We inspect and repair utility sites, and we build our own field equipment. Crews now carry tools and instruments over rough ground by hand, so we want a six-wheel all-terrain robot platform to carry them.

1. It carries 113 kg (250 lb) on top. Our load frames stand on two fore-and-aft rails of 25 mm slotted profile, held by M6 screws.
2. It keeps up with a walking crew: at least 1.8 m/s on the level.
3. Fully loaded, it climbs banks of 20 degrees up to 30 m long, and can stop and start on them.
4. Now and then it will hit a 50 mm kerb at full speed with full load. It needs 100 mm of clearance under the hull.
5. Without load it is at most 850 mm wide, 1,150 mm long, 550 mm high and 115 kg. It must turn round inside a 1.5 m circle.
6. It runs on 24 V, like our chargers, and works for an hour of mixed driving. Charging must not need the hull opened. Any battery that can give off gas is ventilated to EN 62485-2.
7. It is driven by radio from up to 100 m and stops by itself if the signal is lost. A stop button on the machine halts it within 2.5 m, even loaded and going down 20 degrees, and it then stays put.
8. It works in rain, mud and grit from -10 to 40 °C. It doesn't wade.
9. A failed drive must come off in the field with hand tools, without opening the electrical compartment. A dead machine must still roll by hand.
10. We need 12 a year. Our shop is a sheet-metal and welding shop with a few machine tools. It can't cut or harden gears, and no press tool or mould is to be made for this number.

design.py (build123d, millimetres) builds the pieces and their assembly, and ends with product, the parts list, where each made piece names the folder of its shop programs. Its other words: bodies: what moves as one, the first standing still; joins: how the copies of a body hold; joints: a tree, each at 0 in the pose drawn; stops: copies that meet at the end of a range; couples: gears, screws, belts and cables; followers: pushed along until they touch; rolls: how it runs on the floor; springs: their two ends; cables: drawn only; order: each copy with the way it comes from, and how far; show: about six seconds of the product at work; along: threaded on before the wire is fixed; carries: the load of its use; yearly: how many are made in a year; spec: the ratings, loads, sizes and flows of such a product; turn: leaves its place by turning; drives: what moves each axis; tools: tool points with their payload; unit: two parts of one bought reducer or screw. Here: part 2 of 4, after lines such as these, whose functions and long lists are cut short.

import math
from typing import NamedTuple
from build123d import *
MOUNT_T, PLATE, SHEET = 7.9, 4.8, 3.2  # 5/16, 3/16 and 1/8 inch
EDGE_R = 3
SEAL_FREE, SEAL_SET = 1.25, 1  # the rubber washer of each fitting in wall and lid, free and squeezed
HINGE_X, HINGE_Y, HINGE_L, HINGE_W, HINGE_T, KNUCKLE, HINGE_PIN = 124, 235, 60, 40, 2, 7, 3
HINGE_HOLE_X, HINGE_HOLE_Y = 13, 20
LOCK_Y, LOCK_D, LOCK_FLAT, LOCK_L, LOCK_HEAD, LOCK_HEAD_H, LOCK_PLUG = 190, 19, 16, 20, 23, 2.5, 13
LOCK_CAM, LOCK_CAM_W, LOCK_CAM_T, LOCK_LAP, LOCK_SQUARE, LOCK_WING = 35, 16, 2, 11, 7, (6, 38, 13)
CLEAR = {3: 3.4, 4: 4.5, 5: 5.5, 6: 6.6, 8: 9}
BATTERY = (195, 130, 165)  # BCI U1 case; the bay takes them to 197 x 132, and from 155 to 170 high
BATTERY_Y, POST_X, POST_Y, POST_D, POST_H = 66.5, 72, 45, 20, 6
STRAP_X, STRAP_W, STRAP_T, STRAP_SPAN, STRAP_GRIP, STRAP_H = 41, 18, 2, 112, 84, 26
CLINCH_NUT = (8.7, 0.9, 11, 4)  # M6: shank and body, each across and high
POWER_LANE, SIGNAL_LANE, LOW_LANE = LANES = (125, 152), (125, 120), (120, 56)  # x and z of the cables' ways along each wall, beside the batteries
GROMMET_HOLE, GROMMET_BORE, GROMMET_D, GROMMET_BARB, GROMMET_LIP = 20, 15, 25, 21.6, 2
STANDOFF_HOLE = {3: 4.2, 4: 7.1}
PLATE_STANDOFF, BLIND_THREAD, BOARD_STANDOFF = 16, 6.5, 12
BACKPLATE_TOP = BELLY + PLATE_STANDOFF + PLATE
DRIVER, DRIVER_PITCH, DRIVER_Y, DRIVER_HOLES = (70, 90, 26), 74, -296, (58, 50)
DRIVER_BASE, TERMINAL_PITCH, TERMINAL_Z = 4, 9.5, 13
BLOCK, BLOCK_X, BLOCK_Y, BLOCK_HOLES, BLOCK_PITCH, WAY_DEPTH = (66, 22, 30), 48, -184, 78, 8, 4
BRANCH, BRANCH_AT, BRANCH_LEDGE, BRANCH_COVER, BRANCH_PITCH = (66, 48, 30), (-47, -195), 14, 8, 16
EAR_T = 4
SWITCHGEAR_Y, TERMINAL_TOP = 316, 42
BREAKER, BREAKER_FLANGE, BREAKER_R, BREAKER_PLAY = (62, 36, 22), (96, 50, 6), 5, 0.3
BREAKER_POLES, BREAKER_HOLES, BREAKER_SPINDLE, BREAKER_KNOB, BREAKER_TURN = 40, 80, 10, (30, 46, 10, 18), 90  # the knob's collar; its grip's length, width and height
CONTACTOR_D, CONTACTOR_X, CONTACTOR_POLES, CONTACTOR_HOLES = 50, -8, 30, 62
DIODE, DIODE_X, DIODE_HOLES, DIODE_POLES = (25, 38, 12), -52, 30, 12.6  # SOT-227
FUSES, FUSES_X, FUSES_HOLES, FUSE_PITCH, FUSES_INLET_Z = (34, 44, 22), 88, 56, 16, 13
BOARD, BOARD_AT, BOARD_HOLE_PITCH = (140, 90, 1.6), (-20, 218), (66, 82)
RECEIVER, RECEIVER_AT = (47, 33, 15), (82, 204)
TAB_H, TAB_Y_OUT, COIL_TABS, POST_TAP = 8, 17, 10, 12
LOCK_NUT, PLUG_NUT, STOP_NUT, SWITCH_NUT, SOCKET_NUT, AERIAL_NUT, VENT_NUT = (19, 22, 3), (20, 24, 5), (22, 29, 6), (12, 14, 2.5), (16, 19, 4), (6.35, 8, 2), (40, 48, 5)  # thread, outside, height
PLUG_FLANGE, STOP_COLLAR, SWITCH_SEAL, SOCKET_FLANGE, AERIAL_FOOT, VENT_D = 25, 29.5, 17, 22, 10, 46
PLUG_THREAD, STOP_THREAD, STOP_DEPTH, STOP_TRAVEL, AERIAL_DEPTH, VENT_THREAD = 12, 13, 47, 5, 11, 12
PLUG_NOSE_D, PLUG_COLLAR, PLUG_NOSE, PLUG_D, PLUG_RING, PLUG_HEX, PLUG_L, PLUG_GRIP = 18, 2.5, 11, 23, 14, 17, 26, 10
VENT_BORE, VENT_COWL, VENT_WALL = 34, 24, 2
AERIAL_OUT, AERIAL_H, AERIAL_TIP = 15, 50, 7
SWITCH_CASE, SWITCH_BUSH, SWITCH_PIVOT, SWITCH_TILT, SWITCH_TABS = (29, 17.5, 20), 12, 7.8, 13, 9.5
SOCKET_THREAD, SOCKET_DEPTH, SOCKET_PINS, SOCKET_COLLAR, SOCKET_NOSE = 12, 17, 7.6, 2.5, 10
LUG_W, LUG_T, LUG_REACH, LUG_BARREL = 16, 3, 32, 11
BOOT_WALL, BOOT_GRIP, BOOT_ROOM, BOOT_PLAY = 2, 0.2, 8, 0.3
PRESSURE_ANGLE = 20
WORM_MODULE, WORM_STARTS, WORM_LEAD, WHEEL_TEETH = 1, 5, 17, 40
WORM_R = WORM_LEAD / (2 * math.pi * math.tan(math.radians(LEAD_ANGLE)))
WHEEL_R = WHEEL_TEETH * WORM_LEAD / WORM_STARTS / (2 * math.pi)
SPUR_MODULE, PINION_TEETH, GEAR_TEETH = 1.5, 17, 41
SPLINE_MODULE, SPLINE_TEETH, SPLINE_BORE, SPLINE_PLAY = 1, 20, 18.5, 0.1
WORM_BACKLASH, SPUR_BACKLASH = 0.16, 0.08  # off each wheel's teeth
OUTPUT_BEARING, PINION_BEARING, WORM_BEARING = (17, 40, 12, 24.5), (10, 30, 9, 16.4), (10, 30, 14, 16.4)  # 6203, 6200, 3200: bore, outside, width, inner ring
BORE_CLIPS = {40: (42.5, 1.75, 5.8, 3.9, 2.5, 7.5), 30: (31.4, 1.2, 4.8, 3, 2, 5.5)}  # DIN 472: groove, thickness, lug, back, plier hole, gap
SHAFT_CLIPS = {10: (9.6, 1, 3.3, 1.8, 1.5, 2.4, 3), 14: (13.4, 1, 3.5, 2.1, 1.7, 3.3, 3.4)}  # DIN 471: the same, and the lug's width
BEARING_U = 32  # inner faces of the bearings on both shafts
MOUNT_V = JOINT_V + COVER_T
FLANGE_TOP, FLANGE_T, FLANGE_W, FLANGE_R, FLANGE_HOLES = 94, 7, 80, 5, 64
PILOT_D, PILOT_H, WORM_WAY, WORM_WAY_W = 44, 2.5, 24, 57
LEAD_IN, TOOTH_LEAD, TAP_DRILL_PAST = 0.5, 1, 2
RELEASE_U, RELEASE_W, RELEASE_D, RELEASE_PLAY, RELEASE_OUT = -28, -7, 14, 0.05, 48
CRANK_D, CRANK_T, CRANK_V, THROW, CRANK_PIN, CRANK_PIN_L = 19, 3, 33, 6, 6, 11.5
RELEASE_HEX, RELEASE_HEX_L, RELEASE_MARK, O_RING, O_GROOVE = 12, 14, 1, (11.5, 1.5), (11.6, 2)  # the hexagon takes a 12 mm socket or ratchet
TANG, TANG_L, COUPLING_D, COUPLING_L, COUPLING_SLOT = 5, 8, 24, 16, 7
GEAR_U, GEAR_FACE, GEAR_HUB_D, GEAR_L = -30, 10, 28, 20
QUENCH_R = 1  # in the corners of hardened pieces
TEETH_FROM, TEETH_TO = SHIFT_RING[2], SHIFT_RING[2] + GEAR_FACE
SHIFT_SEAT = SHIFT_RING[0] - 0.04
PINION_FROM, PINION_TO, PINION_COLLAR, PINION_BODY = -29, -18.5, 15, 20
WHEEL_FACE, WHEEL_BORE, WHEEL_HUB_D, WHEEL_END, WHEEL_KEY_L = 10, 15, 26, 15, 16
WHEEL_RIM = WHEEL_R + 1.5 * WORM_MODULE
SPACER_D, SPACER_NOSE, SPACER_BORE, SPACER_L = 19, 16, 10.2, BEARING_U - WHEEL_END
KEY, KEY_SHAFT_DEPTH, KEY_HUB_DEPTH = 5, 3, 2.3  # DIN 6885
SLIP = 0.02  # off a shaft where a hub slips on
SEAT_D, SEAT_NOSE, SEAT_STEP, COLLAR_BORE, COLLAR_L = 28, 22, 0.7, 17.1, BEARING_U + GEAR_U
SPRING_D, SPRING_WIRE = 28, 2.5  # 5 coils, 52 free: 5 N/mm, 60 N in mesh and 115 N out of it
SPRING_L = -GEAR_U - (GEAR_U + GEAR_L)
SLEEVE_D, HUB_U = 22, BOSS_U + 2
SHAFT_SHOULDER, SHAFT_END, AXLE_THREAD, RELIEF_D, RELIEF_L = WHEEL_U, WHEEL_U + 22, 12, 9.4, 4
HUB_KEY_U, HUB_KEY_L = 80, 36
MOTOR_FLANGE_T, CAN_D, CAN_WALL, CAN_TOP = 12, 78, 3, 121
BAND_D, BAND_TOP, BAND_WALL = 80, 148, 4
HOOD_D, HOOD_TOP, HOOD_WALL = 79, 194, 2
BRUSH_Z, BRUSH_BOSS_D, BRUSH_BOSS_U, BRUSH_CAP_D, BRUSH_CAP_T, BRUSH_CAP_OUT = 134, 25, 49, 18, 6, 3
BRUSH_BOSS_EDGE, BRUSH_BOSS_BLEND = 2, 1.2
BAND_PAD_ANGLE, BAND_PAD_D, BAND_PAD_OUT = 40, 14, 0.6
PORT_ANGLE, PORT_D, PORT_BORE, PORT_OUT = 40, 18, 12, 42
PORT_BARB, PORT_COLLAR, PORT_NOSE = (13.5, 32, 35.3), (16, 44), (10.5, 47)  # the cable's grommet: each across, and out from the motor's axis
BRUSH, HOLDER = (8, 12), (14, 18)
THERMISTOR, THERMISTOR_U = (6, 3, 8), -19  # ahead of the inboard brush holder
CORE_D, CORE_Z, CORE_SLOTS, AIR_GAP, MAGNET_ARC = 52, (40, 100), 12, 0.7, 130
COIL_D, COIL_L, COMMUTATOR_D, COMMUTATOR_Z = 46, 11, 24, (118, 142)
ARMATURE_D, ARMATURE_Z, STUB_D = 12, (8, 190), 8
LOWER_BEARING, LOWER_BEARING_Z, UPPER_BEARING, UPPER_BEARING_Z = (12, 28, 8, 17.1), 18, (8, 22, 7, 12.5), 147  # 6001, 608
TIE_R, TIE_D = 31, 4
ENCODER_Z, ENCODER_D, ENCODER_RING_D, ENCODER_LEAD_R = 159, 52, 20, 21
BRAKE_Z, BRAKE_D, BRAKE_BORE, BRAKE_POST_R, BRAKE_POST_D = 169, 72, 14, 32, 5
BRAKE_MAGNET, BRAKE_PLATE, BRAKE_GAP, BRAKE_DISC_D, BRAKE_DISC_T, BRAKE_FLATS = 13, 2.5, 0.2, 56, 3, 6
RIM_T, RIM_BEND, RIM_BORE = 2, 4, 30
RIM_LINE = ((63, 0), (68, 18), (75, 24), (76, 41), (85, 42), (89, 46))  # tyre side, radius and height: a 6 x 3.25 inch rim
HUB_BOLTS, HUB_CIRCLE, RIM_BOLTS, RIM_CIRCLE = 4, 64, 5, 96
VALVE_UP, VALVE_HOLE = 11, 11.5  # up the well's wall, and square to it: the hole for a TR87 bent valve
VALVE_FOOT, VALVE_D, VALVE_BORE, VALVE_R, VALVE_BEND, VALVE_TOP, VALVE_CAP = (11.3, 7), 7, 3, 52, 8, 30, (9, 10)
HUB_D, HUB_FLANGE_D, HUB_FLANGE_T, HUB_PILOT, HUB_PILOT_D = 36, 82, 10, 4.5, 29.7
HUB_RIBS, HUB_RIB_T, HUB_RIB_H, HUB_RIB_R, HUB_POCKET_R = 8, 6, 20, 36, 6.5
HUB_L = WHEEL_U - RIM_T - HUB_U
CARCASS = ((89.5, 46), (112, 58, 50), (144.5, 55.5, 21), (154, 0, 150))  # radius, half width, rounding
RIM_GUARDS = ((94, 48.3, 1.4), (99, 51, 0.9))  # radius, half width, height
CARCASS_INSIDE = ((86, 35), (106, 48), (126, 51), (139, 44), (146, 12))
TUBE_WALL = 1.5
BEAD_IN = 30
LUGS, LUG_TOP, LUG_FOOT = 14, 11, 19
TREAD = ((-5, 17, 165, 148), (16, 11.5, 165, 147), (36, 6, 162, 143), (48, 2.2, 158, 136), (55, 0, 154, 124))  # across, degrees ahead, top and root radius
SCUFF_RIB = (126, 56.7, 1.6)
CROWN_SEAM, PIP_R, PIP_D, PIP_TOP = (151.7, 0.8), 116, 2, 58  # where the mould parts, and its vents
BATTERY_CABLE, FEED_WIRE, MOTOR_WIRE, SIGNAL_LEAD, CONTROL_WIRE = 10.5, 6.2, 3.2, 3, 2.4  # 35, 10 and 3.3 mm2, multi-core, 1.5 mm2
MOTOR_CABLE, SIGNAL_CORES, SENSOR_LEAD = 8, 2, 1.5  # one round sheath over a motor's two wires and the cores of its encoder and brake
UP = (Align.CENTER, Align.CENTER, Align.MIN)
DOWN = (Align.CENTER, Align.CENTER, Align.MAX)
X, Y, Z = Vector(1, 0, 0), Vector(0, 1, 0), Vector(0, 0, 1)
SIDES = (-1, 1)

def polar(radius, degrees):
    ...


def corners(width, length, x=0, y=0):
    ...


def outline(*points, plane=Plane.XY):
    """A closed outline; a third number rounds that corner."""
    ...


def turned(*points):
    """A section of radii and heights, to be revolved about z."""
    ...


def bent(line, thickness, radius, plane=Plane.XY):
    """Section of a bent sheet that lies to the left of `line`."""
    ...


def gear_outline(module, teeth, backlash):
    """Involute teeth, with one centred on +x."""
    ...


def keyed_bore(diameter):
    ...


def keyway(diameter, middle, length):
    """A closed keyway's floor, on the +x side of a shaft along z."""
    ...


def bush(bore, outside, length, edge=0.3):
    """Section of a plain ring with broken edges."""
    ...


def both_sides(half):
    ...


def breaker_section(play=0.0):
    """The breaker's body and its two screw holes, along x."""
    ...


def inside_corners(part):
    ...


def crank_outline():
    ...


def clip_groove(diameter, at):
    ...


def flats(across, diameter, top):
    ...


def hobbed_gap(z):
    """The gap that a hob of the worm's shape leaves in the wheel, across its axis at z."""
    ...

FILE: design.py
def make_worm_wheel():
    """Throated, so that the worm bears on its teeth along lines. A tooth lies on +x."""
    half, hub = WHEEL_FACE / 2, WHEEL_HUB_D / 2
    with BuildPart() as gap:
        loft([hobbed_gap((half + 0.2) * k / 3) for k in range(-3, 4)])
    with BuildPart() as wheel:
        revolve(turned((0, -half), (WHEEL_RIM, -half), (WHEEL_RIM, half), (hub, half), (hub, WHEEL_END - LEAD_IN), (hub - LEAD_IN, WHEEL_END), (0, WHEEL_END)))
        Torus(WORM_R + WHEEL_R, WORM_R - WORM_MODULE, mode=Mode.SUBTRACT)
        add([Rot(0, 0, (k + 0.5) * 360 / WHEEL_TEETH) * gap.part for k in range(WHEEL_TEETH)], mode=Mode.SUBTRACT)
        extrude(keyed_bore(WHEEL_BORE), amount=WHEEL_END, both=True, mode=Mode.SUBTRACT)
    return wheel.part


def tooth_lead(teeth, z, way):
    """Section of the chamfer on the tooth tips at the face z, where the gears slide into mesh."""
    tip = SPUR_MODULE * (teeth + 2) / 2
    return turned((tip - TOOTH_LEAD, z), (tip + TOOTH_LEAD, z), (tip + TOOTH_LEAD, z + way * 2 * TOOTH_LEAD))


def make_pinion_shaft():
    """z is u. A tooth gap lies on +x."""
    journal, collar, body, seat = PINION_BEARING[0] / 2, PINION_COLLAR / 2, PINION_BODY / 2, (WHEEL_BORE - SLIP) / 2
    end, step = BEARING_U + PINION_BEARING[2], WHEEL_END - LEAD_IN
    with BuildPart() as shaft:
        revolve(turned(
            (0, -end), (journal - LEAD_IN, -end), (journal, LEAD_IN - end), (journal, -BEARING_U), (collar, -BEARING_U), (collar, PINION_FROM, QUENCH_R), (body, PINION_FROM),
            (body, -WHEEL_FACE / 2), (seat, -WHEEL_FACE / 2), (seat, step - LEAD_IN), (seat - LEAD_IN, step), (journal, step), (journal, end - LEAD_IN), (journal - LEAD_IN, end), (0, end)))
        extrude(Pos(0, 0, PINION_FROM) * Rot(0, 0, 180 / PINION_TEETH) * gear_outline(SPUR_MODULE, PINION_TEETH, SPUR_BACKLASH), amount=PINION_TO - PINION_FROM, dir=Z)
        revolve(tooth_lead(PINION_TEETH, PINION_TO, -1), mode=Mode.SUBTRACT)
        extrude(keyway(WHEEL_BORE, WHEEL_KEY_U, WHEEL_KEY_L), amount=KEY, mode=Mode.SUBTRACT)
    return shaft.part


WHEEL_KEY_U = (WHEEL_END - WHEEL_FACE / 2) / 2 - LEAD_IN


def make_wheel_spacer():
    length, bore, taper = SPACER_L, SPACER_BORE / 2, (SPACER_D - SPACER_NOSE) / 2
    with BuildPart() as spacer:
        revolve(turned((bore, 0), (SPACER_D / 2, 0), (SPACER_D / 2, length - taper), (SPACER_NOSE / 2, length), (bore, length)))
    return spacer.part


def spline_bore():
    """Corners of the output gear's broached bore."""
    pitch_r, step = SPLINE_MODULE * SPLINE_TEETH / 2, 360 / SPLINE_TEETH
    pressure = math.radians(PRESSURE_ANGLE)
    half = lambda r: math.degrees((math.pi * SPLINE_MODULE / 4 + SPLINE_PLAY / 2) / pitch_r + math.tan(pressure) - pressure - (lambda roll: math.tan(roll) - roll)(math.acos(min(pitch_r * math.cos(pressure) / r, 1))))
    radii = (SPLINE_BORE / 2 + 0.05, pitch_r, pitch_r + SPLINE_MODULE + SPLINE_PLAY)
    return [polar(r, k * step + flank * half(r)) for k in range(SPLINE_TEETH) for flank in SIDES for r in radii[::-flank]]


def make_output_gear():
    with BuildPart() as gear:
        extrude(Pos(0, 0, TEETH_FROM) * gear_outline(SPUR_MODULE, GEAR_TEETH, SPUR_BACKLASH), amount=GEAR_FACE, dir=Z)
        revolve(tooth_lead(GEAR_TEETH, TEETH_FROM, 1), mode=Mode.SUBTRACT)
        revolve(turned((0, 0), (SHIFT_SEAT / 2, 0), (SHIFT_SEAT / 2, TEETH_TO), (GEAR_HUB_D / 2, TEETH_TO, QUENCH_R), (GEAR_HUB_D / 2, GEAR_L), (0, GEAR_L)))
        extrude(outline(*spline_bore()), amount=GEAR_L, dir=Z, mode=Mode.SUBTRACT)
    return gear.part


def make_output_shaft():
    """z is u. The seal's sleeve is pressed onto the outer journal, which runs on to the hub."""
    journal, seat, thread, relief = OUTPUT_BEARING[0] / 2, (OUTPUT_BEARING[0] - SLIP) / 2, AXLE_THREAD / 2, RELIEF_D / 2
    end, run_out = BEARING_U + OUTPUT_BEARING[2], SHAFT_SHOULDER + RELIEF_L
    with BuildPart() as shaft:
        revolve(turned(
            (0, -end), (journal - LEAD_IN, -end), (journal, LEAD_IN - end), (journal, HUB_U), (seat, HUB_U), (seat, SHAFT_SHOULDER - LEAD_IN), (seat - LEAD_IN, SHAFT_SHOULDER),
            (relief, SHAFT_SHOULDER), (relief, run_out), (thread, run_out), (thread, SHAFT_END - thread + relief), (relief, SHAFT_END), (0, SHAFT_END)))
        extrude(gear_outline(SPLINE_MODULE, SPLINE_TEETH, SPUR_BACKLASH), amount=-GEAR_U, both=True)
        extrude(keyway(OUTPUT_BEARING[0], HUB_KEY_U, HUB_KEY_L), amount=KEY, mode=Mode.SUBTRACT)
    return shaft.part


def make_thrust_collar():
    """Stops the gear on one side and seats its spring on the other; only its nose touches the bearing."""
    bore, length = COLLAR_BORE / 2, COLLAR_L
    with BuildPart() as collar:
        revolve(turned((bore, 0), (SEAT_D / 2, 0), (SEAT_D / 2, length - SEAT_STEP), (SEAT_NOSE / 2, length - SEAT_STEP), (SEAT_NOSE / 2, length), (bore, length)))
    return collar.part


def make_gear_spring():
    with BuildPart() as spring:
        with BuildSketch():
            Circle(SPRING_D / 2)
            Circle(SPRING_D / 2 - SPRING_WIRE, mode=Mode.SUBTRACT)
        extrude(amount=SPRING_L)
    return spring.part


SLEEVE_L = HUB_U - BEARING_U - OUTPUT_BEARING[2]


def make_seal_sleeve():
    with BuildPart() as sleeve:
        revolve(bush(OUTPUT_BEARING[0], SLEEVE_D, SLEEVE_L, LEAD_IN))
    return sleeve.part


RELEASE_L = MOUNT_V + RELEASE_OUT - CRANK_V
O_RING_Z = (CRANK_T + MOUNT_V - CRANK_V) / 2


def make_release_cam():
    """Turned by its hexagon from stop to stop, it pushes the output gear out of mesh. z = 0 is the crank's face, and the pin lies on +x."""
    journal, floor = (RELEASE_D - RELEASE_PLAY) / 2, O_GROOVE[0] / 2
    low, high = O_RING_Z - O_GROOVE[1] / 2, O_RING_Z + O_GROOVE[1] / 2
    with BuildPart() as cam:
        extrude(crank_outline(), amount=CRANK_T, dir=Z)
        revolve(turned((0, CRANK_T), (journal, CRANK_T), (journal, low), (floor, low), (floor, high), (journal, high), (journal, RELEASE_L - RELEASE_HEX_L), (0, RELEASE_L - RELEASE_HEX_L)))
        add(Pos(0, 0, RELEASE_L - RELEASE_HEX_L) * hex_blank(RELEASE_HEX, RELEASE_HEX_L))
        revolve(clip_groove(RELEASE_D, MOUNT_V - CRANK_V), mode=Mode.SUBTRACT)
        with Locations((0, 0, RELEASE_L)):  # a mark that points at the hull while the wheel is driven
            Box(RELEASE_D, RELEASE_MARK, RELEASE_MARK, align=(Align.MIN, Align.CENTER, Align.MAX), mode=Mode.SUBTRACT)
        with Locations((THROW, 0)):
            Cylinder(CRANK_PIN / 2, CRANK_PIN_L, align=DOWN)
    return cam.part


# ======================================================================== Wheel

HUB_HOLES = [polar(HUB_CIRCLE / 2, k * 360 / HUB_BOLTS) for k in range(HUB_BOLTS)]
RIM_HOLES = [polar(RIM_CIRCLE / 2, k * 360 / RIM_BOLTS) for k in range(RIM_BOLTS)]
RIM_PATH = [(RIM_BORE / 2, 0), *RIM_LINE]
WELL_WAY = (Vector(-RIM_LINE[1][0], 0, RIM_LINE[1][1]) + RIM_LINE[0][0] * X).normalized()  # up the well's wall, on the -x side
VALVE_SEAT = Plane(VALVE_UP * WELL_WAY - RIM_LINE[0][0] * X, x_dir=Y, z_dir=Y.cross(WELL_WAY))  # on the tube's side of that wall, looking through it
HUB_POCKET_X = (HUB_RIB_T / 2 + HUB_POCKET_R) / math.sin(math.pi / HUB_RIBS)  # centre of a pocket's round end


def hub_pocket():
    """The room between two ribs, about +x."""
    half = 180 / HUB_RIBS
    apex = HUB_POCKET_X - HUB_POCKET_R / math.sin(math.radians(half))
    return Pos(apex, 0) * outline((0, 0, HUB_POCKET_R), polar(HUB_FLANGE_D / 2, -half), polar(HUB_FLANGE_D / 2, half))


def make_hub():
    bore, body, flange, pilot = OUTPUT_BEARING[0] / 2, HUB_D / 2, HUB_FLANGE_D / 2, HUB_PILOT_D / 2
    back, top = HUB_L - HUB_FLANGE_T, HUB_L + HUB_PILOT
    with BuildPart() as hub:
        revolve(turned(
            (bore + LEAD_IN, 0), (body - 1, 0), (body, 1), (body, back - HUB_RIB_H), (HUB_RIB_R, back), (flange - 1, back), (flange, back + 1), (flange, HUB_L - LEAD_IN), (flange - LEAD_IN, HUB_L),
            (pilot, HUB_L), (pilot, top - LEAD_IN), (pilot - LEAD_IN, top), (bore, top), (bore, LEAD_IN)))
        for k in range(HUB_RIBS):
            extrude(Rot(0, 0, k * 360 / HUB_RIBS) * hub_pocket(), amount=back, dir=Z, mode=Mode.SUBTRACT)
        extrude(keyed_bore(2 * bore), amount=top, dir=Z, mode=Mode.SUBTRACT)
        with Locations(*HUB_HOLES):
            Hole(8 / 2)  # M8
    return hub.part


def make_rim_half():
    """The inboard half, whose well is unbroken."""
    with BuildPart() as rim:
        revolve(bent(RIM_PATH, RIM_T, RIM_BEND, Plane.XZ))
        with Locations(*HUB_HOLES):
            Hole(CLEAR[8] / 2)
        with Locations(*RIM_HOLES):
            Hole(CLEAR[6] / 2)
    return rim.part


def make_outer_rim_half():
    """The valve's foot fills its hole, whose edges are deburred."""
    with BuildPart() as rim:
        add(make_rim_half())
        with Locations(VALVE_SEAT):
            Cylinder(VALVE_HOLE / 2, 4 * RIM_T, mode=Mode.SUBTRACT)
    return rim.part


def across(half):
    """A section's half, continued over the tyre's middle plane."""
    return [*half, *[(r, -z, *rounding) for r, z, *rounding in half[::-1] if z]]


def tread_lug(side):
    """One bar of the chevron, from past the crown to the shoulder on that side."""
    sections = []
    for height, ahead, top, root in TREAD:
        foot, crest = LUG_FOOT * (0.7 if height == TREAD[-1][0] else 1), top - 0.3
        sections.append(Pos(0, 0, side * height) * Rot(0, 0, ahead) * outline((root, -foot / 2), (crest, -LUG_TOP / 2), (crest, LUG_TOP / 2), (root, foot / 2)))
    with BuildPart() as lug:
        loft(sections)
    return lug.part


def make_tyre():
    (seat_r, _), (heel_r, heel), (flange_r, flange), _ = RIM_LINE[2:]
    bead = [(seat_r + 0.2, BEAD_IN), (heel_r - 0.2, heel - 4), (heel_r + 3, heel - 0.3), (flange_r + 0.5, flange - 0.3)]
    with BuildPart() as tyre:
        with BuildSketch(Plane.XZ):
            add(outline(*across([*bead, *CARCASS]), *across(CARCASS_INSIDE)[::-1]))
            for radius, half_width, height in (*RIM_GUARDS, SCUFF_RIB):
                with Locations(*[(radius, side * half_width) for side in SIDES]):
                    RegularPolygon(height, 4)
        revolve()
        with Locations(*[Plane((0, 0, side * PIP_TOP), z_dir=side * Z) for side in SIDES]):
            with PolarLocations(PIP_R, LUGS):
                Cylinder(PIP_D / 2, 2 * PIP_D, align=DOWN)
        bars = [(tread_lug(-1), 0), (tread_lug(1), 0.5)]
        add([Rot(0, 0, (k + shift) * 360 / LUGS) * lug for lug, shift in bars for k in range(LUGS)])
        Torus(*CROWN_SEAM)
    return tyre.part


def make_inner_tube():
    """It lines the tyre and the rim's well. Its valve passes the well's wall and bends outboard; the valve's core isn't drawn."""
    section = outline(*across([(RIM_LINE[0][0] + 1.5, 0), (69.5, 16), (76.5, 22), (77, BEAD_IN - 2), *CARCASS_INSIDE]))
    root, inside, seat = VALVE_SEAT.offset(-2.6), VALVE_SEAT.offset(-5), VALVE_SEAT.origin
    knee = seat + VALVE_SEAT.z_dir * (-VALVE_R - seat.X) / VALVE_SEAT.z_dir.X
    with BuildPart() as tube:
        revolve(Plane.XZ * (offset(section, -0.1, kind=Kind.INTERSECTION) - offset(section, -0.1 - TUBE_WALL, kind=Kind.INTERSECTION)))
        with Locations(root):
            Cylinder(VALVE_FOOT[0] / 2, VALVE_FOOT[1], align=UP)
        with Locations((-VALVE_R, 0, VALVE_TOP)):
            Cylinder(VALVE_CAP[0] / 2, VALVE_CAP[1], align=UP)
        for start, diameter, mode in ((root, VALVE_D, Mode.ADD), (inside, VALVE_BORE, Mode.SUBTRACT)):
            with BuildLine() as way:
                FilletPolyline(start.origin, knee, (-VALVE_R, 0, VALVE_TOP), radius=VALVE_BEND)
            with BuildSketch(start) as stem:
                Circle(diameter / 2)
            sweep(stem.sketch, way.line, mode=mode)
    return tube.part


# ======================================================================== Bought: the gearmotor's motor, with its brake and encoder

CAN_BORE = CAN_D - 2 * CAN_WALL
TIE_BOLTS = [(0, -TIE_R), (0, TIE_R)]
BRUSH_PLANES = [Plane((0, 0, BRUSH_Z), x_dir=Y, z_dir=side * X) for side in SIDES]
THERMISTOR_V = -(HOLDER[0] + THERMISTOR[1]) / 2


def make_motor_flange():
    seat, top = LOWER_BEARING[1] / 2, LOWER_BEARING_Z + LOWER_BEARING[2]
    with BuildPart() as flange:
        with BuildSketch():
            RectangleRounded(FLANGE_W, FLANGE_W, FLANGE_R)
            with Locations(*corners(FLANGE_HOLES, FLANGE_HOLES)):
                Circle(CLEAR[5] / 2, mode=Mode.SUBTRACT)
        extrude(amount=MOTOR_FLANGE_T)
        Cylinder(PILOT_D / 2 - 0.03, PILOT_H - 0.2, align=DOWN)
        Cylinder(CAN_BORE / 2, MOTOR_FLANGE_T + 3, align=UP)
        Cylinder(seat + 5, top, align=UP)
        Hole(COUPLING_D / 2 + 1)
        with Locations((0, 0, top)):
            Cylinder(seat, LOWER_BEARING[2], align=DOWN, mode=Mode.SUBTRACT)
    return flange.part


def make_motor_can():
    with BuildPart() as can:
        with BuildSketch(Plane.XY.offset(MOTOR_FLANGE_T)):
            Circle(CAN_D / 2)
            Circle(CAN_BORE / 2, mode=Mode.SUBTRACT)
        extrude(amount=CAN_TOP - MOTOR_FLANGE_T)
    return can.part


def make_motor_magnets():
    inner, (low, high) = CORE_D / 2 + AIR_GAP, CORE_Z
    with BuildPart() as magnets:
        for middle in (0, 180):
            start = Rot(0, 0, middle - MAGNET_ARC / 2) * turned((inner, low - 3), (CAN_BORE / 2, low - 3), (CAN_BORE / 2, high + 3), (inner, high + 3))
            revolve(start, revolution_arc=MAGNET_ARC)
    return magnets.part


def brush_housing(side):
    """The silver band: brush holders, upper bearing, tie bolts and the port for the cable, which looks inboard and aft."""
    inside, ceiling, boss_top = BAND_D / 2 - BAND_WALL, BAND_TOP - BAND_WALL, UPPER_BEARING_Z + UPPER_BEARING[2]
    way = Vector(*polar(1, 90 + side * (90 - PORT_ANGLE)))
    with BuildPart() as band:
        with Locations((0, 0, CAN_TOP)):
            Cylinder(BAND_D / 2, BAND_TOP - CAN_TOP, align=UP)
        with BuildSketch(Plane.YZ):
            with Locations((0, BRUSH_Z)):
                Circle(BRUSH_BOSS_D / 2)
                Rectangle(BRUSH_BOSS_D, BRUSH_Z - CAN_TOP, align=(Align.CENTER, Align.MAX))
        extrude(amount=BRUSH_BOSS_U, both=True)
        fillet(inside_corners(band.part), BRUSH_BOSS_BLEND)
        fillet([e for e in band.edges() if abs(e.center().X) > BRUSH_BOSS_U - 0.1 and e.center().Z > CAN_TOP + 1], BRUSH_BOSS_EDGE)
        with Locations(Plane((0, 0, BRUSH_Z), z_dir=way)):
            Cylinder(PORT_D / 2, PORT_OUT, align=UP)
        with Locations(Plane((0, 0, BRUSH_Z), z_dir=Vector(*polar(1, 90 - side * (90 - BAND_PAD_ANGLE))))):
            Cylinder(BAND_PAD_D / 2, BAND_D / 2 + BAND_PAD_OUT, align=UP)
        with Locations((0, 0, BAND_TOP)):
            Cylinder(HOOD_D / 2 - HOOD_WALL, 4, align=UP)
            Cylinder(HOOD_D / 2 - HOOD_WALL - 2, 4, align=UP, mode=Mode.SUBTRACT)
            Cylinder(UPPER_BEARING[1] / 2 + 4, ENCODER_Z - BAND_TOP, align=UP)
        with Locations((0, 0, CAN_TOP)):
            Cylinder(inside, ceiling - CAN_TOP, align=UP, mode=Mode.SUBTRACT)
        with Locations(*[plane.offset(COMMUTATOR_D / 2 + 2) for plane in BRUSH_PLANES]):
            Box(*HOLDER, inside - COMMUTATOR_D / 2, align=UP)
        with Locations(*BRUSH_PLANES):
            Box(*BRUSH, BRUSH_BOSS_U, align=UP, mode=Mode.SUBTRACT)
        with Locations(*[plane.offset(BRUSH_BOSS_U) for plane in BRUSH_PLANES]):
            Cylinder(BRUSH_CAP_D / 2, BRUSH_CAP_T, align=DOWN, mode=Mode.SUBTRACT)
        with Locations(Plane(way * (inside - 2) + Z * BRUSH_Z, z_dir=way)):
            Cylinder(PORT_BORE / 2, PORT_OUT, align=UP, mode=Mode.SUBTRACT)
        with Locations((0, 0, boss_top)):
            Hole(UPPER_BEARING[1] / 2 - 2)
            Cylinder(UPPER_BEARING[1] / 2, UPPER_BEARING[2], align=DOWN, mode=Mode.SUBTRACT)
        with Locations(way * ENCODER_LEAD_R + Z * ceiling):
            Cylinder(4, BAND_WALL, align=UP, mode=Mode.SUBTRACT)
        with Locations((side * THERMISTOR_U, THERMISTOR_V, ceiling)):
            Cylinder(SENSOR_LEAD, BAND_WALL, align=UP, mode=Mode.SUBTRACT)
        with Locations(*[(x, y, BAND_TOP) for x, y in TIE_BOLTS]):
            Cylinder(TIE_D / 2, BAND_TOP - MOTOR_FLANGE_T - 3, align=DOWN)
            Cylinder(0.85 * TIE_D, 3, align=UP)
    return band.part


def make_near_brush_housing():
    return brush_housing(-1)


def make_far_brush_housing():
    return brush_housing(1)


def make_cable_grommet():
    """Moulded onto the cable's sheath. Its neck seals the port, and its barb takes the cable's pull. z runs out from the motor's axis."""
    bore, neck, (barb, start, end), (collar, top), (nose, tip) = MOTOR_CABLE / 2, PORT_BORE / 2, PORT_BARB, PORT_COLLAR, PORT_NOSE
    with BuildPart() as grommet:
        revolve(turned(
            (bore, start), (neck - LEAD_IN, start), (barb / 2, end), (neck, end), (neck, PORT_OUT), (collar / 2, PORT_OUT), (collar / 2, top, 1), (neck, top), (nose / 2, tip), (bore, tip)))
    return grommet.part


def make_thermistor():
    with BuildPart() as thermistor:
        Box(*THERMISTOR)
    return thermistor.part


def make_brushes():
    """Two carbon blocks, each with its spring and slotted cap."""
    face, carbon = COMMUTATOR_D / 2 + 0.02, 18
    with BuildPart() as brushes:
        with Locations(*[plane.offset(face) for plane in BRUSH_PLANES]):
            Box(*BRUSH, carbon, align=UP)
            Cylinder(BRUSH[0] / 2 - 0.5, BRUSH_BOSS_U - face - 1, align=UP)
        with Locations(*[plane.offset(BRUSH_BOSS_U - BRUSH_CAP_T) for plane in BRUSH_PLANES]):
            Cylinder(BRUSH_CAP_D / 2, BRUSH_CAP_T + BRUSH_CAP_OUT, align=UP)
            with Locations((0, 0, BRUSH_CAP_T + BRUSH_CAP_OUT)):
                Box(0.7 * BRUSH_CAP_D, 2, 5, rotation=(0, 0, 15), mode=Mode.SUBTRACT)
    return brushes.part


def make_motor_hood():
    r = HOOD_D / 2
    with BuildPart() as hood:
        revolve(turned((r - HOOD_WALL, BAND_TOP), (r, BAND_TOP), (r, HOOD_TOP, 2.5), (0, HOOD_TOP), (0, HOOD_TOP - HOOD_WALL), (r - HOOD_WALL, HOOD_TOP - HOOD_WALL)))
    return hood.part


def make_motor_bearings():
    """The outer rings with their balls; the inner rings are drawn on the armature."""
    with BuildPart() as rings:
        for (_, outside, width, ring), z in ((LOWER_BEARING, LOWER_BEARING_Z), (UPPER_BEARING, UPPER_BEARING_Z)):
            revolve(Pos(0, 0, z) * bush(ring + 0.06, outside, width))
    return rings.part


def core_slots():
    with BuildSketch(Plane.XY.offset(CORE_Z[0])) as slots:
        with PolarLocations(CORE_D * 0.34, CORE_SLOTS):
            SlotOverall(CORE_D * 0.24, 5)
    return slots.sketch


def make_armature():
    """Shaft with its tang and the brake's flats, the laminated core, the bearings' inner rings and the encoder's magnet."""
    low, high = ARMATURE_Z
    with BuildPart() as armature:
        revolve(turned((0, low), (ARMATURE_D / 2, low), (ARMATURE_D / 2, UPPER_BEARING_Z), (STUB_D / 2, UPPER_BEARING_Z), (STUB_D / 2, high), (0, high)))
        extrude(flats(TANG, ARMATURE_D, low), amount=TANG_L, mode=Mode.SUBTRACT)
        extrude(flats(BRAKE_FLATS, STUB_D, high), amount=BRAKE_Z + BRAKE_MAGNET - high, mode=Mode.SUBTRACT)
        with BuildSketch(Plane.XY.offset(CORE_Z[0])):
            Circle(CORE_D / 2)
            with PolarLocations(CORE_D / 2, CORE_SLOTS):
                Rectangle(6, 2, mode=Mode.SUBTRACT)
        extrude(amount=CORE_Z[1] - CORE_Z[0])
        extrude(core_slots(), amount=CORE_Z[1] - CORE_Z[0], mode=Mode.SUBTRACT)
        for (_, _, width, ring), z in ((LOWER_BEARING, LOWER_BEARING_Z), (UPPER_BEARING, UPPER_BEARING_Z), ((0, 0, 5, ENCODER_RING_D), ENCODER_Z + 3)):
            with Locations((0, 0, z)):
                Cylinder(ring / 2, width, align=UP)
    return armature.part


def make_winding():
    """The coils in their slots, the end turns and the commutator."""
    (low, high), bore, coil, bar = CORE_Z, ARMATURE_D / 2, COIL_D / 2 + 1.5, COMMUTATOR_D / 2
    with BuildPart() as winding:
        extrude(core_slots(), amount=high - low)
        revolve(turned((bore, low), (coil, low), (coil, low - 5), (coil - 5, low - COIL_L), (bore, low - COIL_L)))
        revolve(turned((bore, high), (coil, high), (coil, high + 5), (coil - 5, high + COIL_L), (bar + 2, high + COIL_L + 2), (bar + 2, COMMUTATOR_Z[0]), (bar, COMMUTATOR_Z[0]), (bar, COMMUTATOR_Z[1]), (bore, COMMUTATOR_Z[1])))
    return winding.part


def make_encoder_board():
    with BuildPart() as board:
        with BuildSketch(Plane.XY.offset(ENCODER_Z)):
            Circle(ENCODER_D / 2)
            Circle(STUB_D, mode=Mode.SUBTRACT)
            with Locations(*[polar(ENCODER_LEAD_R, 90 + side * (90 - PORT_ANGLE + 3)) for side in SIDES]):  # for the brake's lead
                Circle(SIGNAL_CORES / 2 + 0.3, mode=Mode.SUBTRACT)
        extrude(amount=BOARD[2])
        with Locations((0, 0, ENCODER_Z + BOARD[2])):
            with PolarLocations(ENCODER_RING_D / 2 + 1.8, 2, angular_range=180):
                Box(1.6, 4, 6, align=UP)  # Hall switches
    return board.part


BRAKE_DISC_Z = BRAKE_Z + BRAKE_MAGNET + BRAKE_GAP + BRAKE_PLATE


def make_brake():
    """Magnet, pressure plate and end plate on three posts. Without current its springs clamp the disc; coil and springs are drawn solid."""
    end_plate = BRAKE_DISC_Z + BRAKE_DISC_T
    with BuildPart() as brake:
        for z, thickness in ((BRAKE_Z, BRAKE_MAGNET), (BRAKE_DISC_Z - BRAKE_PLATE, BRAKE_PLATE), (end_plate, BRAKE_PLATE)):
            with Locations((0, 0, z)):
                Cylinder(BRAKE_D / 2, thickness, align=UP)
        with Locations((0, 0, BAND_TOP)):
            with PolarLocations(BRAKE_POST_R, 3, 60):
                Cylinder(BRAKE_POST_D / 2, end_plate - BAND_TOP, align=UP)
        Hole(BRAKE_BORE / 2)
    return brake.part


def make_brake_disc():
    with BuildPart() as disc:
        with BuildSketch(Plane.XY.offset(BRAKE_DISC_Z)):
            Circle(BRAKE_DISC_D / 2)
            Rectangle(STUB_D, BRAKE_FLATS, mode=Mode.SUBTRACT)
        extrude(amount=BRAKE_DISC_T)
    return disc.part


def make_coupling():
    with BuildPart() as coupling:
        Cylinder(COUPLING_D / 2, COUPLING_L, align=UP)
        Box(ARMATURE_D + 1, TANG, COUPLING_SLOT, align=UP, mode=Mode.SUBTRACT)
        with Locations((0, 0, COUPLING_L)):
            Box(TANG, ARMATURE_D + 1, COUPLING_SLOT, align=DOWN, mode=Mode.SUBTRACT)
    return coupling.part

# ======================================================================== Bought: electrics


def make_battery():
    length, width, height = BATTERY
    with BuildPart() as battery:
        with BuildSketch():
            RectangleRounded(length - 4, width - 2, 5)
        extrude(amount=height - 20)
        fillet(battery.edges().group_by(Axis.Z)[0], 4)
        with BuildSketch(Plane.XY.offset(height - 20)):
            RectangleRounded(length, width, 6)
        extrude(amount=20)
        with Locations((-POST_X, POST_Y, height), (POST_X, POST_Y, height)):
            Cylinder(POST_D / 2, POST_H, align=UP)
            with Locations((0, 0, POST_H)):
                Cylinder(6 / 2, POST_TAP, align=DOWN, mode=Mode.SUBTRACT)  # M6
        strap = both_sides([(-STRAP_SPAN / 2, height - STRAP_T), (-STRAP_GRIP / 2, height + STRAP_H)])
        for side in SIDES:  # its two lifting straps
            extrude(bent(strap, STRAP_T, STRAP_W / 2, Plane.YZ.offset(side * STRAP_X)), amount=STRAP_W / 2, both=True)
    return battery.part


def make_cable_lug():
    """It lies on z = 0, with its barrel along +x."""
    with BuildPart() as lug:
        with BuildSketch():
            Circle(LUG_W / 2 + 1)
            Rectangle(LUG_REACH / 2 + 1, LUG_W, align=(Align.MIN, Align.CENTER))
            Circle(CLEAR[6] / 2, mode=Mode.SUBTRACT)
        extrude(amount=LUG_T)
        with Locations(Plane((LUG_REACH, 0, LUG_BARREL / 2), z_dir=X)):
            Cylinder(LUG_BARREL / 2, LUG_REACH / 2, align=DOWN)
    return lug.part


def make_terminal_boot():
    """It grips the post and covers bolt and lug. z = 0 is the post's top, and the lug leaves along +x."""
    bore, skirt, hood = POST_D / 2 - BOOT_GRIP, POST_H - 1, LUG_REACH / 2 - 1
    with BuildPart() as boot:
        with BuildSketch(Plane.XY.offset(-skirt)):
            Circle(bore + BOOT_WALL)
            Rectangle(hood, LUG_W + 2 * (BOOT_PLAY + BOOT_WALL), align=(Align.MIN, Align.CENTER))
        extrude(amount=skirt + BOOT_ROOM + BOOT_WALL)
        with BuildSketch(Plane.XY.offset(-skirt)):
            Circle(bore)
            Rectangle(hood, LUG_W + 2 * BOOT_PLAY, align=(Align.MIN, Align.CENTER))
        extrude(amount=skirt + BOOT_ROOM, mode=Mode.SUBTRACT)
    return boot.part


def make_motor_driver():
    """Heat sink with fins on both flanks, board, capacitors, six power terminals ahead and the signal terminals aft."""
    width, length, height = DRIVER
    with BuildPart() as driver:
        Box(width, length, DRIVER_BASE, align=UP)
        with Locations(*[(side * (width / 2 - 2.5), y, 0) for side in SIDES for y in (-42, -36, -15, -9, -3, 3, 9, 15, 36, 42)]):
            Box(5, 2.5, height - 6, align=UP)
        with Locations((0, 0, DRIVER_BASE)):
            Box(width - 22, length - 4, 4, align=UP)
            with Locations((0, 8 - length / 2)):
                Box(6 * TERMINAL_PITCH, 16, 15, align=UP)
                with GridLocations(TERMINAL_PITCH, 0, 6, 1):
                    Cylinder(3.4, 18, align=UP)
            with Locations((-14, 0), (14, 0)):
                Cylinder(8, height - DRIVER_BASE, align=UP)
            with Locations((0, length / 2 - 6)):
                Box(24, 8, 14, align=UP)
        with Locations(*corners(*DRIVER_HOLES)):
            Hole(CLEAR[4] / 2)
    return driver.part


def ears(span, width, rotation=90):
    with BuildSketch() as sketch:
        SlotCenterToCenter(span, width, rotation=rotation)
        with PolarLocations(span / 2, 2, rotation):
            Circle(CLEAR[4] / 2, mode=Mode.SUBTRACT)
    return sketch.sketch


def make_distribution_block():
    with BuildPart() as block:
        extrude(ears(BLOCK_HOLES, 12, 0), amount=EAR_T)
        Box(*BLOCK, align=UP)
        with Locations((0, 0, BLOCK[2])):
            for way, diameter in enumerate([BATTERY_CABLE] + 3 * [FEED_WIRE] + 3 * [CONTROL_WIRE]):
                with Locations((block_way(way), 0)):
                    Cylinder(diameter / 2 + 0.5, WAY_DEPTH, align=DOWN, mode=Mode.SUBTRACT)
    return block.part


def block_way(way):
    return (way - 2.6) * BLOCK_PITCH - 4 * (way == 0)


def branch_way(way):
    return ((way - 1.5) * BRANCH_PITCH, (BRANCH_LEDGE - BRANCH[1]) / 2)


def make_branch_fuses():
    """The main cable enters at the +x end. The fuses lie under the cover, and each has its way out on the ledge ahead of it."""
    length, width, height = BRANCH
    with BuildPart() as block:
        extrude(ears(BLOCK_HOLES, 12, 0), amount=EAR_T)
        Box(*BRANCH, align=UP)
        with Locations((0, BRANCH_LEDGE / 2, height)):
            Box(length - 2, width - BRANCH_LEDGE - 2, BRANCH_COVER, align=UP)
        for way, diameter in enumerate([CONTROL_WIRE] + 3 * [FEED_WIRE]):
            with Locations((*branch_way(way), height)):
                Hole(diameter / 2 + 0.5, WAY_DEPTH)
        with Locations(Plane((length / 2, 0, LOW_LANE[1] - BACKPLATE_TOP), z_dir=X)):
            Hole(BATTERY_CABLE / 2 + 0.5, WAY_DEPTH)
    return block.part


def make_bypass_diode():
    """Its cathode lies toward -x and its anode toward +x."""
    width, length, height = DIODE
    with BuildPart() as diode:
        with BuildSketch():
            RectangleRounded(width, length, EDGE_R)
            with GridLocations(0, DIODE_HOLES, 1, 2):
                Circle(CLEAR[4] / 2, mode=Mode.SUBTRACT)
        extrude(amount=EAR_T)
        Box(width, length / 2, height - 3, align=UP)
        with GridLocations(DIODE_POLES, 0, 2, 1):
            Box(8, length / 2, height, align=UP)
    return diode.part


def poles(span, top):
    return [(side * span / 2, 0, top) for side in SIDES]


BREAKER_POSTS = poles(BREAKER_POLES, -BREAKER[2] - POST_H)


def breaker_flange():
    with BuildSketch() as sketch:
        RectangleRounded(*BREAKER_FLANGE[:2], 2 * BREAKER_R)
        with GridLocations(BREAKER_HOLES, 0, 2, 1):
            Circle(CLEAR[5] / 2, mode=Mode.SUBTRACT)
    return sketch.sketch


def make_breaker():
    """Its flange bears on its seal at z = 0, outside the hull, and its two posts look inward."""
    with BuildPart() as breaker:
        extrude(breaker_flange(), amount=BREAKER_FLANGE[2])
        fillet(breaker.faces().sort_by(Axis.Z)[-1].outer_wire().edges(), 1.5)
        with BuildSketch():
            RectangleRounded(*BREAKER[:2], BREAKER_R)
        extrude(amount=-BREAKER[2])
        with Locations(*BREAKER_POSTS):
            Cylinder(POST_D / 2, POST_H, align=UP)
            Cylinder(6 / 2, POST_TAP, align=UP, mode=Mode.SUBTRACT)  # M6
        with Locations((0, 0, BREAKER_FLANGE[2])):
            Hole(BREAKER_SPINDLE / 2 + 0.05, BREAKER_SPINDLE + 1)
    return breaker.part


def make_breaker_knob():
    """Upright, it is on. A quarter turn isolates the batteries, and turning it back resets a trip."""
    collar, length, width, height = BREAKER_KNOB
    with BuildPart() as knob:
        with BuildSketch():
            SlotOverall(length, width)
        extrude(amount=height)
        fillet(knob.edges().group_by(Axis.Z)[-1], 2)
        Cylinder(collar / 2, height / 3, align=UP)
        Cylinder(BREAKER_SPINDLE / 2, BREAKER_SPINDLE, align=DOWN)
    return knob.part


def make_breaker_seal():
    """It lies under z = 0, and is drawn free."""
    with BuildPart() as seal:
        extrude(breaker_flange(), amount=-SEAL_FREE)
        extrude(breaker_section(BREAKER_PLAY), amount=-SEAL_FREE, mode=Mode.SUBTRACT)
    return seal.part


def make_contactor():
    with BuildPart() as contactor:
        Cylinder(CONTACTOR_D / 2, TERMINAL_TOP - 4, align=UP)
        fillet(contactor.edges().group_by(Axis.Z)[-1], 1.5)
        extrude(ears(CONTACTOR_HOLES, 14), amount=EAR_T)
        with Locations(*poles(CONTACTOR_POLES, TERMINAL_TOP)):
            Cylinder(LUG_W / 2 + 1, TERMINAL_TOP, align=DOWN)
            Hole(6 / 2, POST_TAP)  # M6
        with Locations(*[(side * COIL_TABS / 2, -TAB_Y_OUT) for side in SIDES]):
            Box(6.3, 0.8, TERMINAL_TOP + 4, align=UP)  # coil tabs
    return contactor.part


def make_fuse_block():
    with BuildPart() as block:
        Box(*FUSES, align=UP)
        fillet(block.edges().filter_by(Axis.Z), 3)
        extrude(ears(FUSES_HOLES, 14), amount=EAR_T)
        with GridLocations(FUSE_PITCH, 0, 2, 1):
            Box(5, 19, FUSES[2] + 12, align=UP)  # blade fuses
        with Locations((-FUSE_PITCH / 2, TAB_Y_OUT), (FUSE_PITCH / 2, TAB_Y_OUT)):
            Box(6.3, 0.8, FUSES[2] + TAB_H, align=UP)
        with Locations(Plane((0, -FUSES[1] / 2, FUSES_INLET_Z), z_dir=-Y)):
            Hole(FEED_WIRE / 2 + 0.5, WAY_DEPTH)
    return block.part


def make_receiver():
    with BuildPart() as receiver:
        Box(*RECEIVER, align=UP)
        fillet(receiver.edges().filter_by(Axis.Z), 3)
        with Locations((6 - RECEIVER[0] / 2, 0, RECEIVER[2])):
            Box(8, RECEIVER[1] - 6, 2, align=DOWN, mode=Mode.SUBTRACT)  # row of pins
    return receiver.part


def hexagon(across_flats, bore=0, z=0):
    with BuildSketch(Plane.XY.offset(z)) as sketch:
        RegularPolygon(across_flats / 2, 6, major_radius=False)
        if bore:
            Circle(bore / 2, mode=Mode.SUBTRACT)
    return sketch.sketch


def make_panel_nut(thread, across_flats, height):
    with BuildPart() as nut:
        extrude(hexagon(across_flats, thread), amount=height)
    return nut.part


def make_motor_socket():
    """M20 x 1.5. It bears on its seal at z = 0, as do the other fittings of the walls; contacts and key are drawn solid."""
    body, flange, nose = PLUG_NUT[0] / 2, PLUG_FLANGE / 2, PLUG_NOSE_D / 2
    with BuildPart() as socket:
        revolve(turned((0, -PLUG_THREAD), (body, -PLUG_THREAD), (body, 0), (flange, 0), (flange, PLUG_COLLAR), (nose, PLUG_COLLAR), (nose, PLUG_NOSE), (0, PLUG_NOSE)))
    return socket.part


def make_motor_plug():
    """Its coupling ring, and the gland that closes on the motor's cable."""
    nose, ring, gland = PLUG_NOSE_D / 2, PLUG_D / 2, PLUG_HEX / 2 - 0.3
    with BuildPart() as plug:
        revolve(turned((0, PLUG_NOSE), (nose, PLUG_NOSE), (nose, PLUG_COLLAR + 1), (ring, PLUG_COLLAR + 1), (ring, PLUG_RING, 1.5), (gland, PLUG_RING), (gland, PLUG_L, 3), (0, PLUG_L)))
        extrude(hexagon(PLUG_HEX, z=PLUG_RING + 1), amount=(PLUG_L - PLUG_RING) / 2)
        with Locations((0, 0, PLUG_L)):
            Hole(MOTOR_CABLE / 2, PLUG_GRIP)
    return plug.part


def make_stop_button():
    """22 mm body with its collar."""
    with BuildPart() as body:
        Cylinder(STOP_COLLAR / 2, 11, align=UP)
        fillet(body.edges().group_by(Axis.Z)[-1], 1.2)
        Cylinder(STOP_NUT[0] / 2, STOP_THREAD, align=DOWN)
        with Locations((0, 0, 11)):
            Cylinder(9.1, 6, align=DOWN, mode=Mode.SUBTRACT)
    return body.part


def make_stop_head():
    with BuildPart() as head:
        revolve(turned((0, 10), (9, 10), (9, 20), (20, 20, 1.5), (20, 39, 9.5), (0, 39)))
    return head.part


def make_stop_contacts():
    with BuildPart() as contacts:
        with Locations((0, 0, -STOP_THREAD)):
            Box(29.5, 29.5, 6, align=DOWN)
            Box(38, 10, STOP_DEPTH - STOP_THREAD, align=DOWN)
    return contacts.part


def make_main_switch():
    """M12 bush with its case, which lies inside the wall."""
    with BuildPart() as switch:
        Box(*SWITCH_CASE, align=DOWN)
        Cylinder(SWITCH_NUT[0] / 2, SWITCH_BUSH, align=UP)
        with Locations((0, 0, SWITCH_BUSH)):
            Cylinder(4.37, 9, align=DOWN, mode=Mode.SUBTRACT)
        with Locations((-SWITCH_TABS, 0, -SWITCH_CASE[2]), (0, 0, -SWITCH_CASE[2])):
            Box(0.8, 6.3, TAB_H, align=DOWN)
    return switch.part


def make_switch_lever():
    with BuildPart() as lever:
        with Locations(Location((0, 0, SWITCH_PIVOT), (0, SWITCH_TILT, 0))):
            Sphere(4.32)
            Cone(2, 3, 21, align=UP)
    return lever.part


def make_charge_socket():
    """Its two live contacts are sunk in the nose."""
    body, pins = SOCKET_NUT[0] / 2, [(side * SOCKET_PINS / 2, 0) for side in SIDES]
    with BuildPart() as socket:
        revolve(turned((0, -SOCKET_THREAD), (body, -SOCKET_THREAD), (body, 0), (SOCKET_FLANGE / 2, 0), (SOCKET_FLANGE / 2, SOCKET_COLLAR), (body, SOCKET_COLLAR), (body, SOCKET_NOSE), (0, SOCKET_NOSE)))
        with Locations(*pins):
            Cylinder(1, SOCKET_DEPTH, align=DOWN)
            with Locations((0, 0, SOCKET_NOSE)):
                Hole(1.1, SOCKET_NOSE)
    return socket.part


def make_socket_cap():
    bore = SOCKET_NUT[0] / 2
    with BuildPart() as cap:
        revolve(turned((bore, SOCKET_COLLAR + 1), (bore + 2, SOCKET_COLLAR + 1), (bore + 2, SOCKET_NOSE + 2, 1), (0, SOCKET_NOSE + 2), (0, SOCKET_NOSE), (bore, SOCKET_NOSE)))
    return cap.part


def make_vent():
    """M40 x 1.5, with a cowl that opens downward, along -x. Its gauze leaves 5 cm2 free (EN 62485-2 asks 4.7) and isn't drawn."""
    bore, body, cowl, room = VENT_BORE / 2, VENT_NUT[0] / 2, VENT_D / 2, VENT_COWL - VENT_WALL
    with BuildPart() as vent:
        revolve(turned((bore, -VENT_THREAD), (body, -VENT_THREAD), (body, 0), (cowl, 0), (cowl, VENT_COWL, VENT_WALL), (0, VENT_COWL), (0, room), (bore, room)))
        with Locations((0, 0, VENT_WALL)):
            Box(VENT_D, VENT_BORE - 1, room - VENT_WALL, align=(Align.MAX, Align.CENTER, Align.MIN), mode=Mode.SUBTRACT)
    return vent.part


def make_aerial():
    """An elbow on an SMA bulkhead jack, from which the aerial stands upright, along +x."""
    jack, foot = AERIAL_NUT[0] / 2, AERIAL_FOOT / 2
    with BuildPart() as aerial:
        revolve(turned((0, -AERIAL_DEPTH), (jack, -AERIAL_DEPTH), (jack, 0), (foot, 0), (foot, AERIAL_OUT + foot + 1, 1), (0, AERIAL_OUT + foot + 1)))
        with Locations(Plane((0, 0, AERIAL_OUT), z_dir=X)):
            Cone(foot - LEAD_IN, AERIAL_TIP / 2, AERIAL_H, align=UP)
        fillet(aerial.edges().filter_by(GeomType.CIRCLE).sort_by(Axis.X)[-1], AERIAL_TIP / 3)
    return aerial.part


def make_grommet():
    with BuildPart() as grommet:
        a, b, c, lip = GROMMET_BORE / 2, GROMMET_HOLE / 2, GROMMET_D / 2, GROMMET_LIP
        revolve(turned((a, -2 * lip), (b - 1, -2 * lip), (GROMMET_BARB / 2, 0), (b, 0), (b, SHEET), (c, SHEET), (c - lip / 2, SHEET + lip), (a, SHEET + lip)))
    return grommet.part


# ======================================================================== Bought: fittings and standard parts


def hinge_leaf(side, knuckles):
    pitch = HINGE_L / 5
    with BuildPart() as leaf:
        with Locations((side * (HINGE_W + KNUCKLE + 0.4) / 4, 0)):
            Box((HINGE_W - KNUCKLE - 0.4) / 2, HINGE_L, HINGE_T, align=UP)
        with Locations(*[(0, (k - 2) * pitch) for k in knuckles]):
            with Locations((side * (KNUCKLE / 4 + 0.1), 0)):
                Box(KNUCKLE / 2 + 0.2, pitch - 0.15, HINGE_T, align=UP)
            with Locations((0, 0, KNUCKLE / 2)):
                Cylinder(KNUCKLE / 2, pitch - 0.15, rotation=(90, 0, 0))
        with Locations((side * HINGE_HOLE_X, -HINGE_HOLE_Y), (side * HINGE_HOLE_X, HINGE_HOLE_Y)):
            Hole(CLEAR[4] / 2)
        with Locations((0, 0, KNUCKLE / 2)):
            Cylinder(HINGE_PIN / 2 + 0.03 * (side < 0), HINGE_L, rotation=(90, 0, 0), mode=Mode.ADD if side > 0 else Mode.SUBTRACT)
    return leaf.part


def make_fixed_leaf():
    return hinge_leaf(1, (0, 2, 4))


def make_moving_leaf():
    return hinge_leaf(-1, (1, 3))


def lock_section(play=0.0):
    with BuildSketch() as sketch:
        Circle((LOCK_D + play) / 2)
        Rectangle(2 * LOCK_D, LOCK_FLAT + play, mode=Mode.INTERSECT)
    return sketch.sketch


def make_lock_barrel():
    with BuildPart() as barrel:
        Cylinder(LOCK_HEAD / 2, LOCK_HEAD_H, align=UP)
        chamfer(barrel.edges().group_by(Axis.Z)[-1], 1)
        extrude(lock_section(), amount=-LOCK_L)
        Hole(LOCK_PLUG / 2 + 0.05)
    return barrel.part


def lock_drive():
    with BuildSketch(Plane.XY.offset(-LOCK_L - 0.05)) as square:
        Rectangle(LOCK_SQUARE, LOCK_SQUARE)
    return square.sketch


def make_lock_plug():
    with BuildPart() as plug:
        with Locations((0, 0, LOCK_HEAD_H + 0.05)):
            Cylinder(LOCK_PLUG / 2, LOCK_HEAD_H + LOCK_L + 0.1, align=DOWN)
        with BuildSketch(Plane.XY.offset(LOCK_HEAD_H + 0.05)):  # the wing, which turns the cam and lifts the lid
            Circle(LOCK_PLUG / 2 + 1)
            SlotOverall(LOCK_WING[1], LOCK_WING[0], rotation=90)
        extrude(amount=LOCK_WING[2])
        with Locations((0, 0, LOCK_HEAD_H + 0.05 + LOCK_WING[2])):
            Box(2.3, 7.8, LOCK_L, align=DOWN, mode=Mode.SUBTRACT)  # keyway
        extrude(lock_drive(), amount=-LOCK_CAM_T)
    return plug.part


def make_lock_cam():
    """With the screw that holds it on the plug's square."""
    with BuildPart() as cam:
        with BuildSketch(Plane.XY.offset(-LOCK_L - 0.05)):
            with Locations(((LOCK_CAM - LOCK_CAM_W / 2) / 2, 0)):
                RectangleRounded(LOCK_CAM + LOCK_CAM_W / 2, LOCK_CAM_W, 3)
        extrude(amount=-LOCK_CAM_T)
        extrude(hexagon(LOCK_SQUARE + 3, z=-LOCK_L - LOCK_CAM_T), amount=-3.5)
        extrude(lock_drive(), amount=-LOCK_CAM_T, mode=Mode.SUBTRACT)
    return cam.part


def shank(d, length):
    return [(0, -length), (0.39 * d, -length), (d / 2, 0.11 * d - length), (d / 2, 0)]


def make_cap_screw(d, length):
    head, key = {4: (7, 3), 5: (8.5, 4), 6: (10, 5)}[d]
    with BuildPart() as screw:
        revolve(turned(*shank(d, length), (head / 2, 0), (head / 2, 0.9 * d), (head / 2 - 0.1 * d, d), (0, d)))
        extrude(hexagon(key, z=d), amount=-0.55 * d, mode=Mode.SUBTRACT)
    return screw.part


def make_button_screw(d, length):
    head, height, key = {3: (5.7, 1.65, 2), 4: (7.6, 2.2, 2.5), 5: (9.5, 2.75, 3), 8: (14, 4.4, 5)}[d]
    with BuildPart() as screw:
        with BuildSketch(Plane.XZ):
            with BuildLine():
                Polyline((0.2 * head, height), (0, height), *shank(d, length), (head / 2, 0), (head / 2, 0.15 * height))
                RadiusArc((head / 2, 0.15 * height), (0.2 * head, height), -0.55 * head)
            make_face()
        revolve()
        extrude(hexagon(key, z=height), amount=-0.6 * height, mode=Mode.SUBTRACT)
    return screw.part


HEXAGONS = {4: (7, 2.8, 3.2, 5), 5: (8, 3.5, 4.7, 6.2), 6: (10, 4, 5.2, 7), 8: (13, 5.3, 6.8, 9.2), 12: (18, 7.5, 10.8, 14.4)}  # across flats; heights of head, nut and lock nut


def hex_blank(across_flats, height):
    corner, edge = across_flats / math.sqrt(3), 0.06 * across_flats
    with BuildPart() as blank:
        extrude(hexagon(across_flats), amount=height)
        revolve(turned((0, 0), (across_flats / 2 - 0.05, 0), (corner + 0.05, edge), (corner + 0.05, height - edge), (across_flats / 2 - 0.05, height), (0, height)), mode=Mode.INTERSECT)
    return blank.part


def make_hex_bolt(d, length):
    with BuildPart() as bolt:
        add(hex_blank(*HEXAGONS[d][:2]))
        revolve(turned(*shank(d, length), (0, 0)))
    return bolt.part


def make_nut(d):
    across_flats, _, height, _ = HEXAGONS[d]
    with BuildPart() as nut:
        add(hex_blank(across_flats, height))
        Hole(d / 2)
    return nut.part


def make_lock_nut(d):
    across_flats, _, body, height = HEXAGONS[d]
    with BuildPart() as nut:
        add(hex_blank(across_flats, body))
        revolve(turned((0, body), (0.47 * across_flats, body), (0.4 * across_flats, height), (0, height)))
        Hole(d / 2)
    return nut.part


def make_ring(bore, outside, height):
    with BuildPart() as piece:
        Cylinder(outside / 2, height, align=UP)
        if bore:
            Hole(bore / 2)
    return piece.part


def make_seal(nut, outside):
    """It lies under z = 0, and is drawn free."""
    with BuildPart() as seal:
        Cylinder(outside / 2, SEAL_FREE, align=DOWN)
        Hole(nut[0] / 2)
    return seal.part


def make_clinch_stud(d, length):
    with BuildPart() as stud:
        revolve(turned(*[(r, -z) for r, z in shank(d, length)], (0, 0)))
    return stud.part


def make_blind_standoff():
    """Its head sinks flush into the floor, whose metal flows into a groove behind it and holds it both ways; both are drawn plain."""
    with BuildPart() as standoff:
        Cylinder(STANDOFF_HOLE[4] / 2, PLATE_STANDOFF, align=UP)
        with Locations((0, 0, PLATE_STANDOFF)):
            Hole(4 / 2, BLIND_THREAD)  # M4
    return standoff.part


def make_clinch_nut():
    shank_d, shank_h, body_d, body_h = CLINCH_NUT
    with BuildPart() as nut:
        Cylinder(body_d / 2, body_h, align=UP)
        Cylinder(shank_d / 2, shank_h, align=DOWN)
        Hole(6 / 2)
    return nut.part


def make_inner_ring(bearing):
    return make_ring(bearing[0], bearing[3], bearing[2])


def make_outer_ring(bearing):
    with BuildPart() as piece:
        revolve(bush(bearing[3] + 0.06, bearing[1], bearing[2]))
    return piece.part


def make_bore_circlip(diameter):
    groove, thickness, lug, back, hole, gap = BORE_CLIPS[diameter]
    outer = groove / 2
    with BuildPart() as clip:
        with BuildSketch():
            Circle(outer)
            with Locations((0, -0.2 * back)):
                Circle(outer - 0.8 * back, mode=Mode.SUBTRACT)
            with Locations((0, -outer)):
                Rectangle(gap + 4 * hole, 2 * lug)
                Rectangle(gap, 3 * lug, mode=Mode.SUBTRACT)
            Circle(outer, mode=Mode.INTERSECT)
            with Locations(*[(side * (gap / 2 + hole), lug - outer - 0.75 * hole) for side in SIDES]):
                Circle(0.4 * hole, mode=Mode.SUBTRACT)
        extrude(amount=thickness)
    return clip.part


def make_shaft_circlip(diameter):
    groove, thickness, lug, back, hole, gap, wide = SHAFT_CLIPS[diameter]
    inner = groove / 2
    with BuildPart() as clip:
        with BuildSketch():
            with Locations((0, 0.2 * back)):
                Circle(inner + 0.8 * back)
            Rectangle(gap + 2 * wide, inner + lug, align=(Align.CENTER, Align.MAX))
            Circle(inner + lug, mode=Mode.INTERSECT)
            Circle(inner, mode=Mode.SUBTRACT)
            Rectangle(gap, 2 * groove, align=(Align.CENTER, Align.MAX), mode=Mode.SUBTRACT)
            with Locations(*[polar(inner + lug - hole, side * 23 - 90) for side in SIDES]):
                Circle(hole / 2, mode=Mode.SUBTRACT)
        extrude(amount=thickness)
    return clip.part
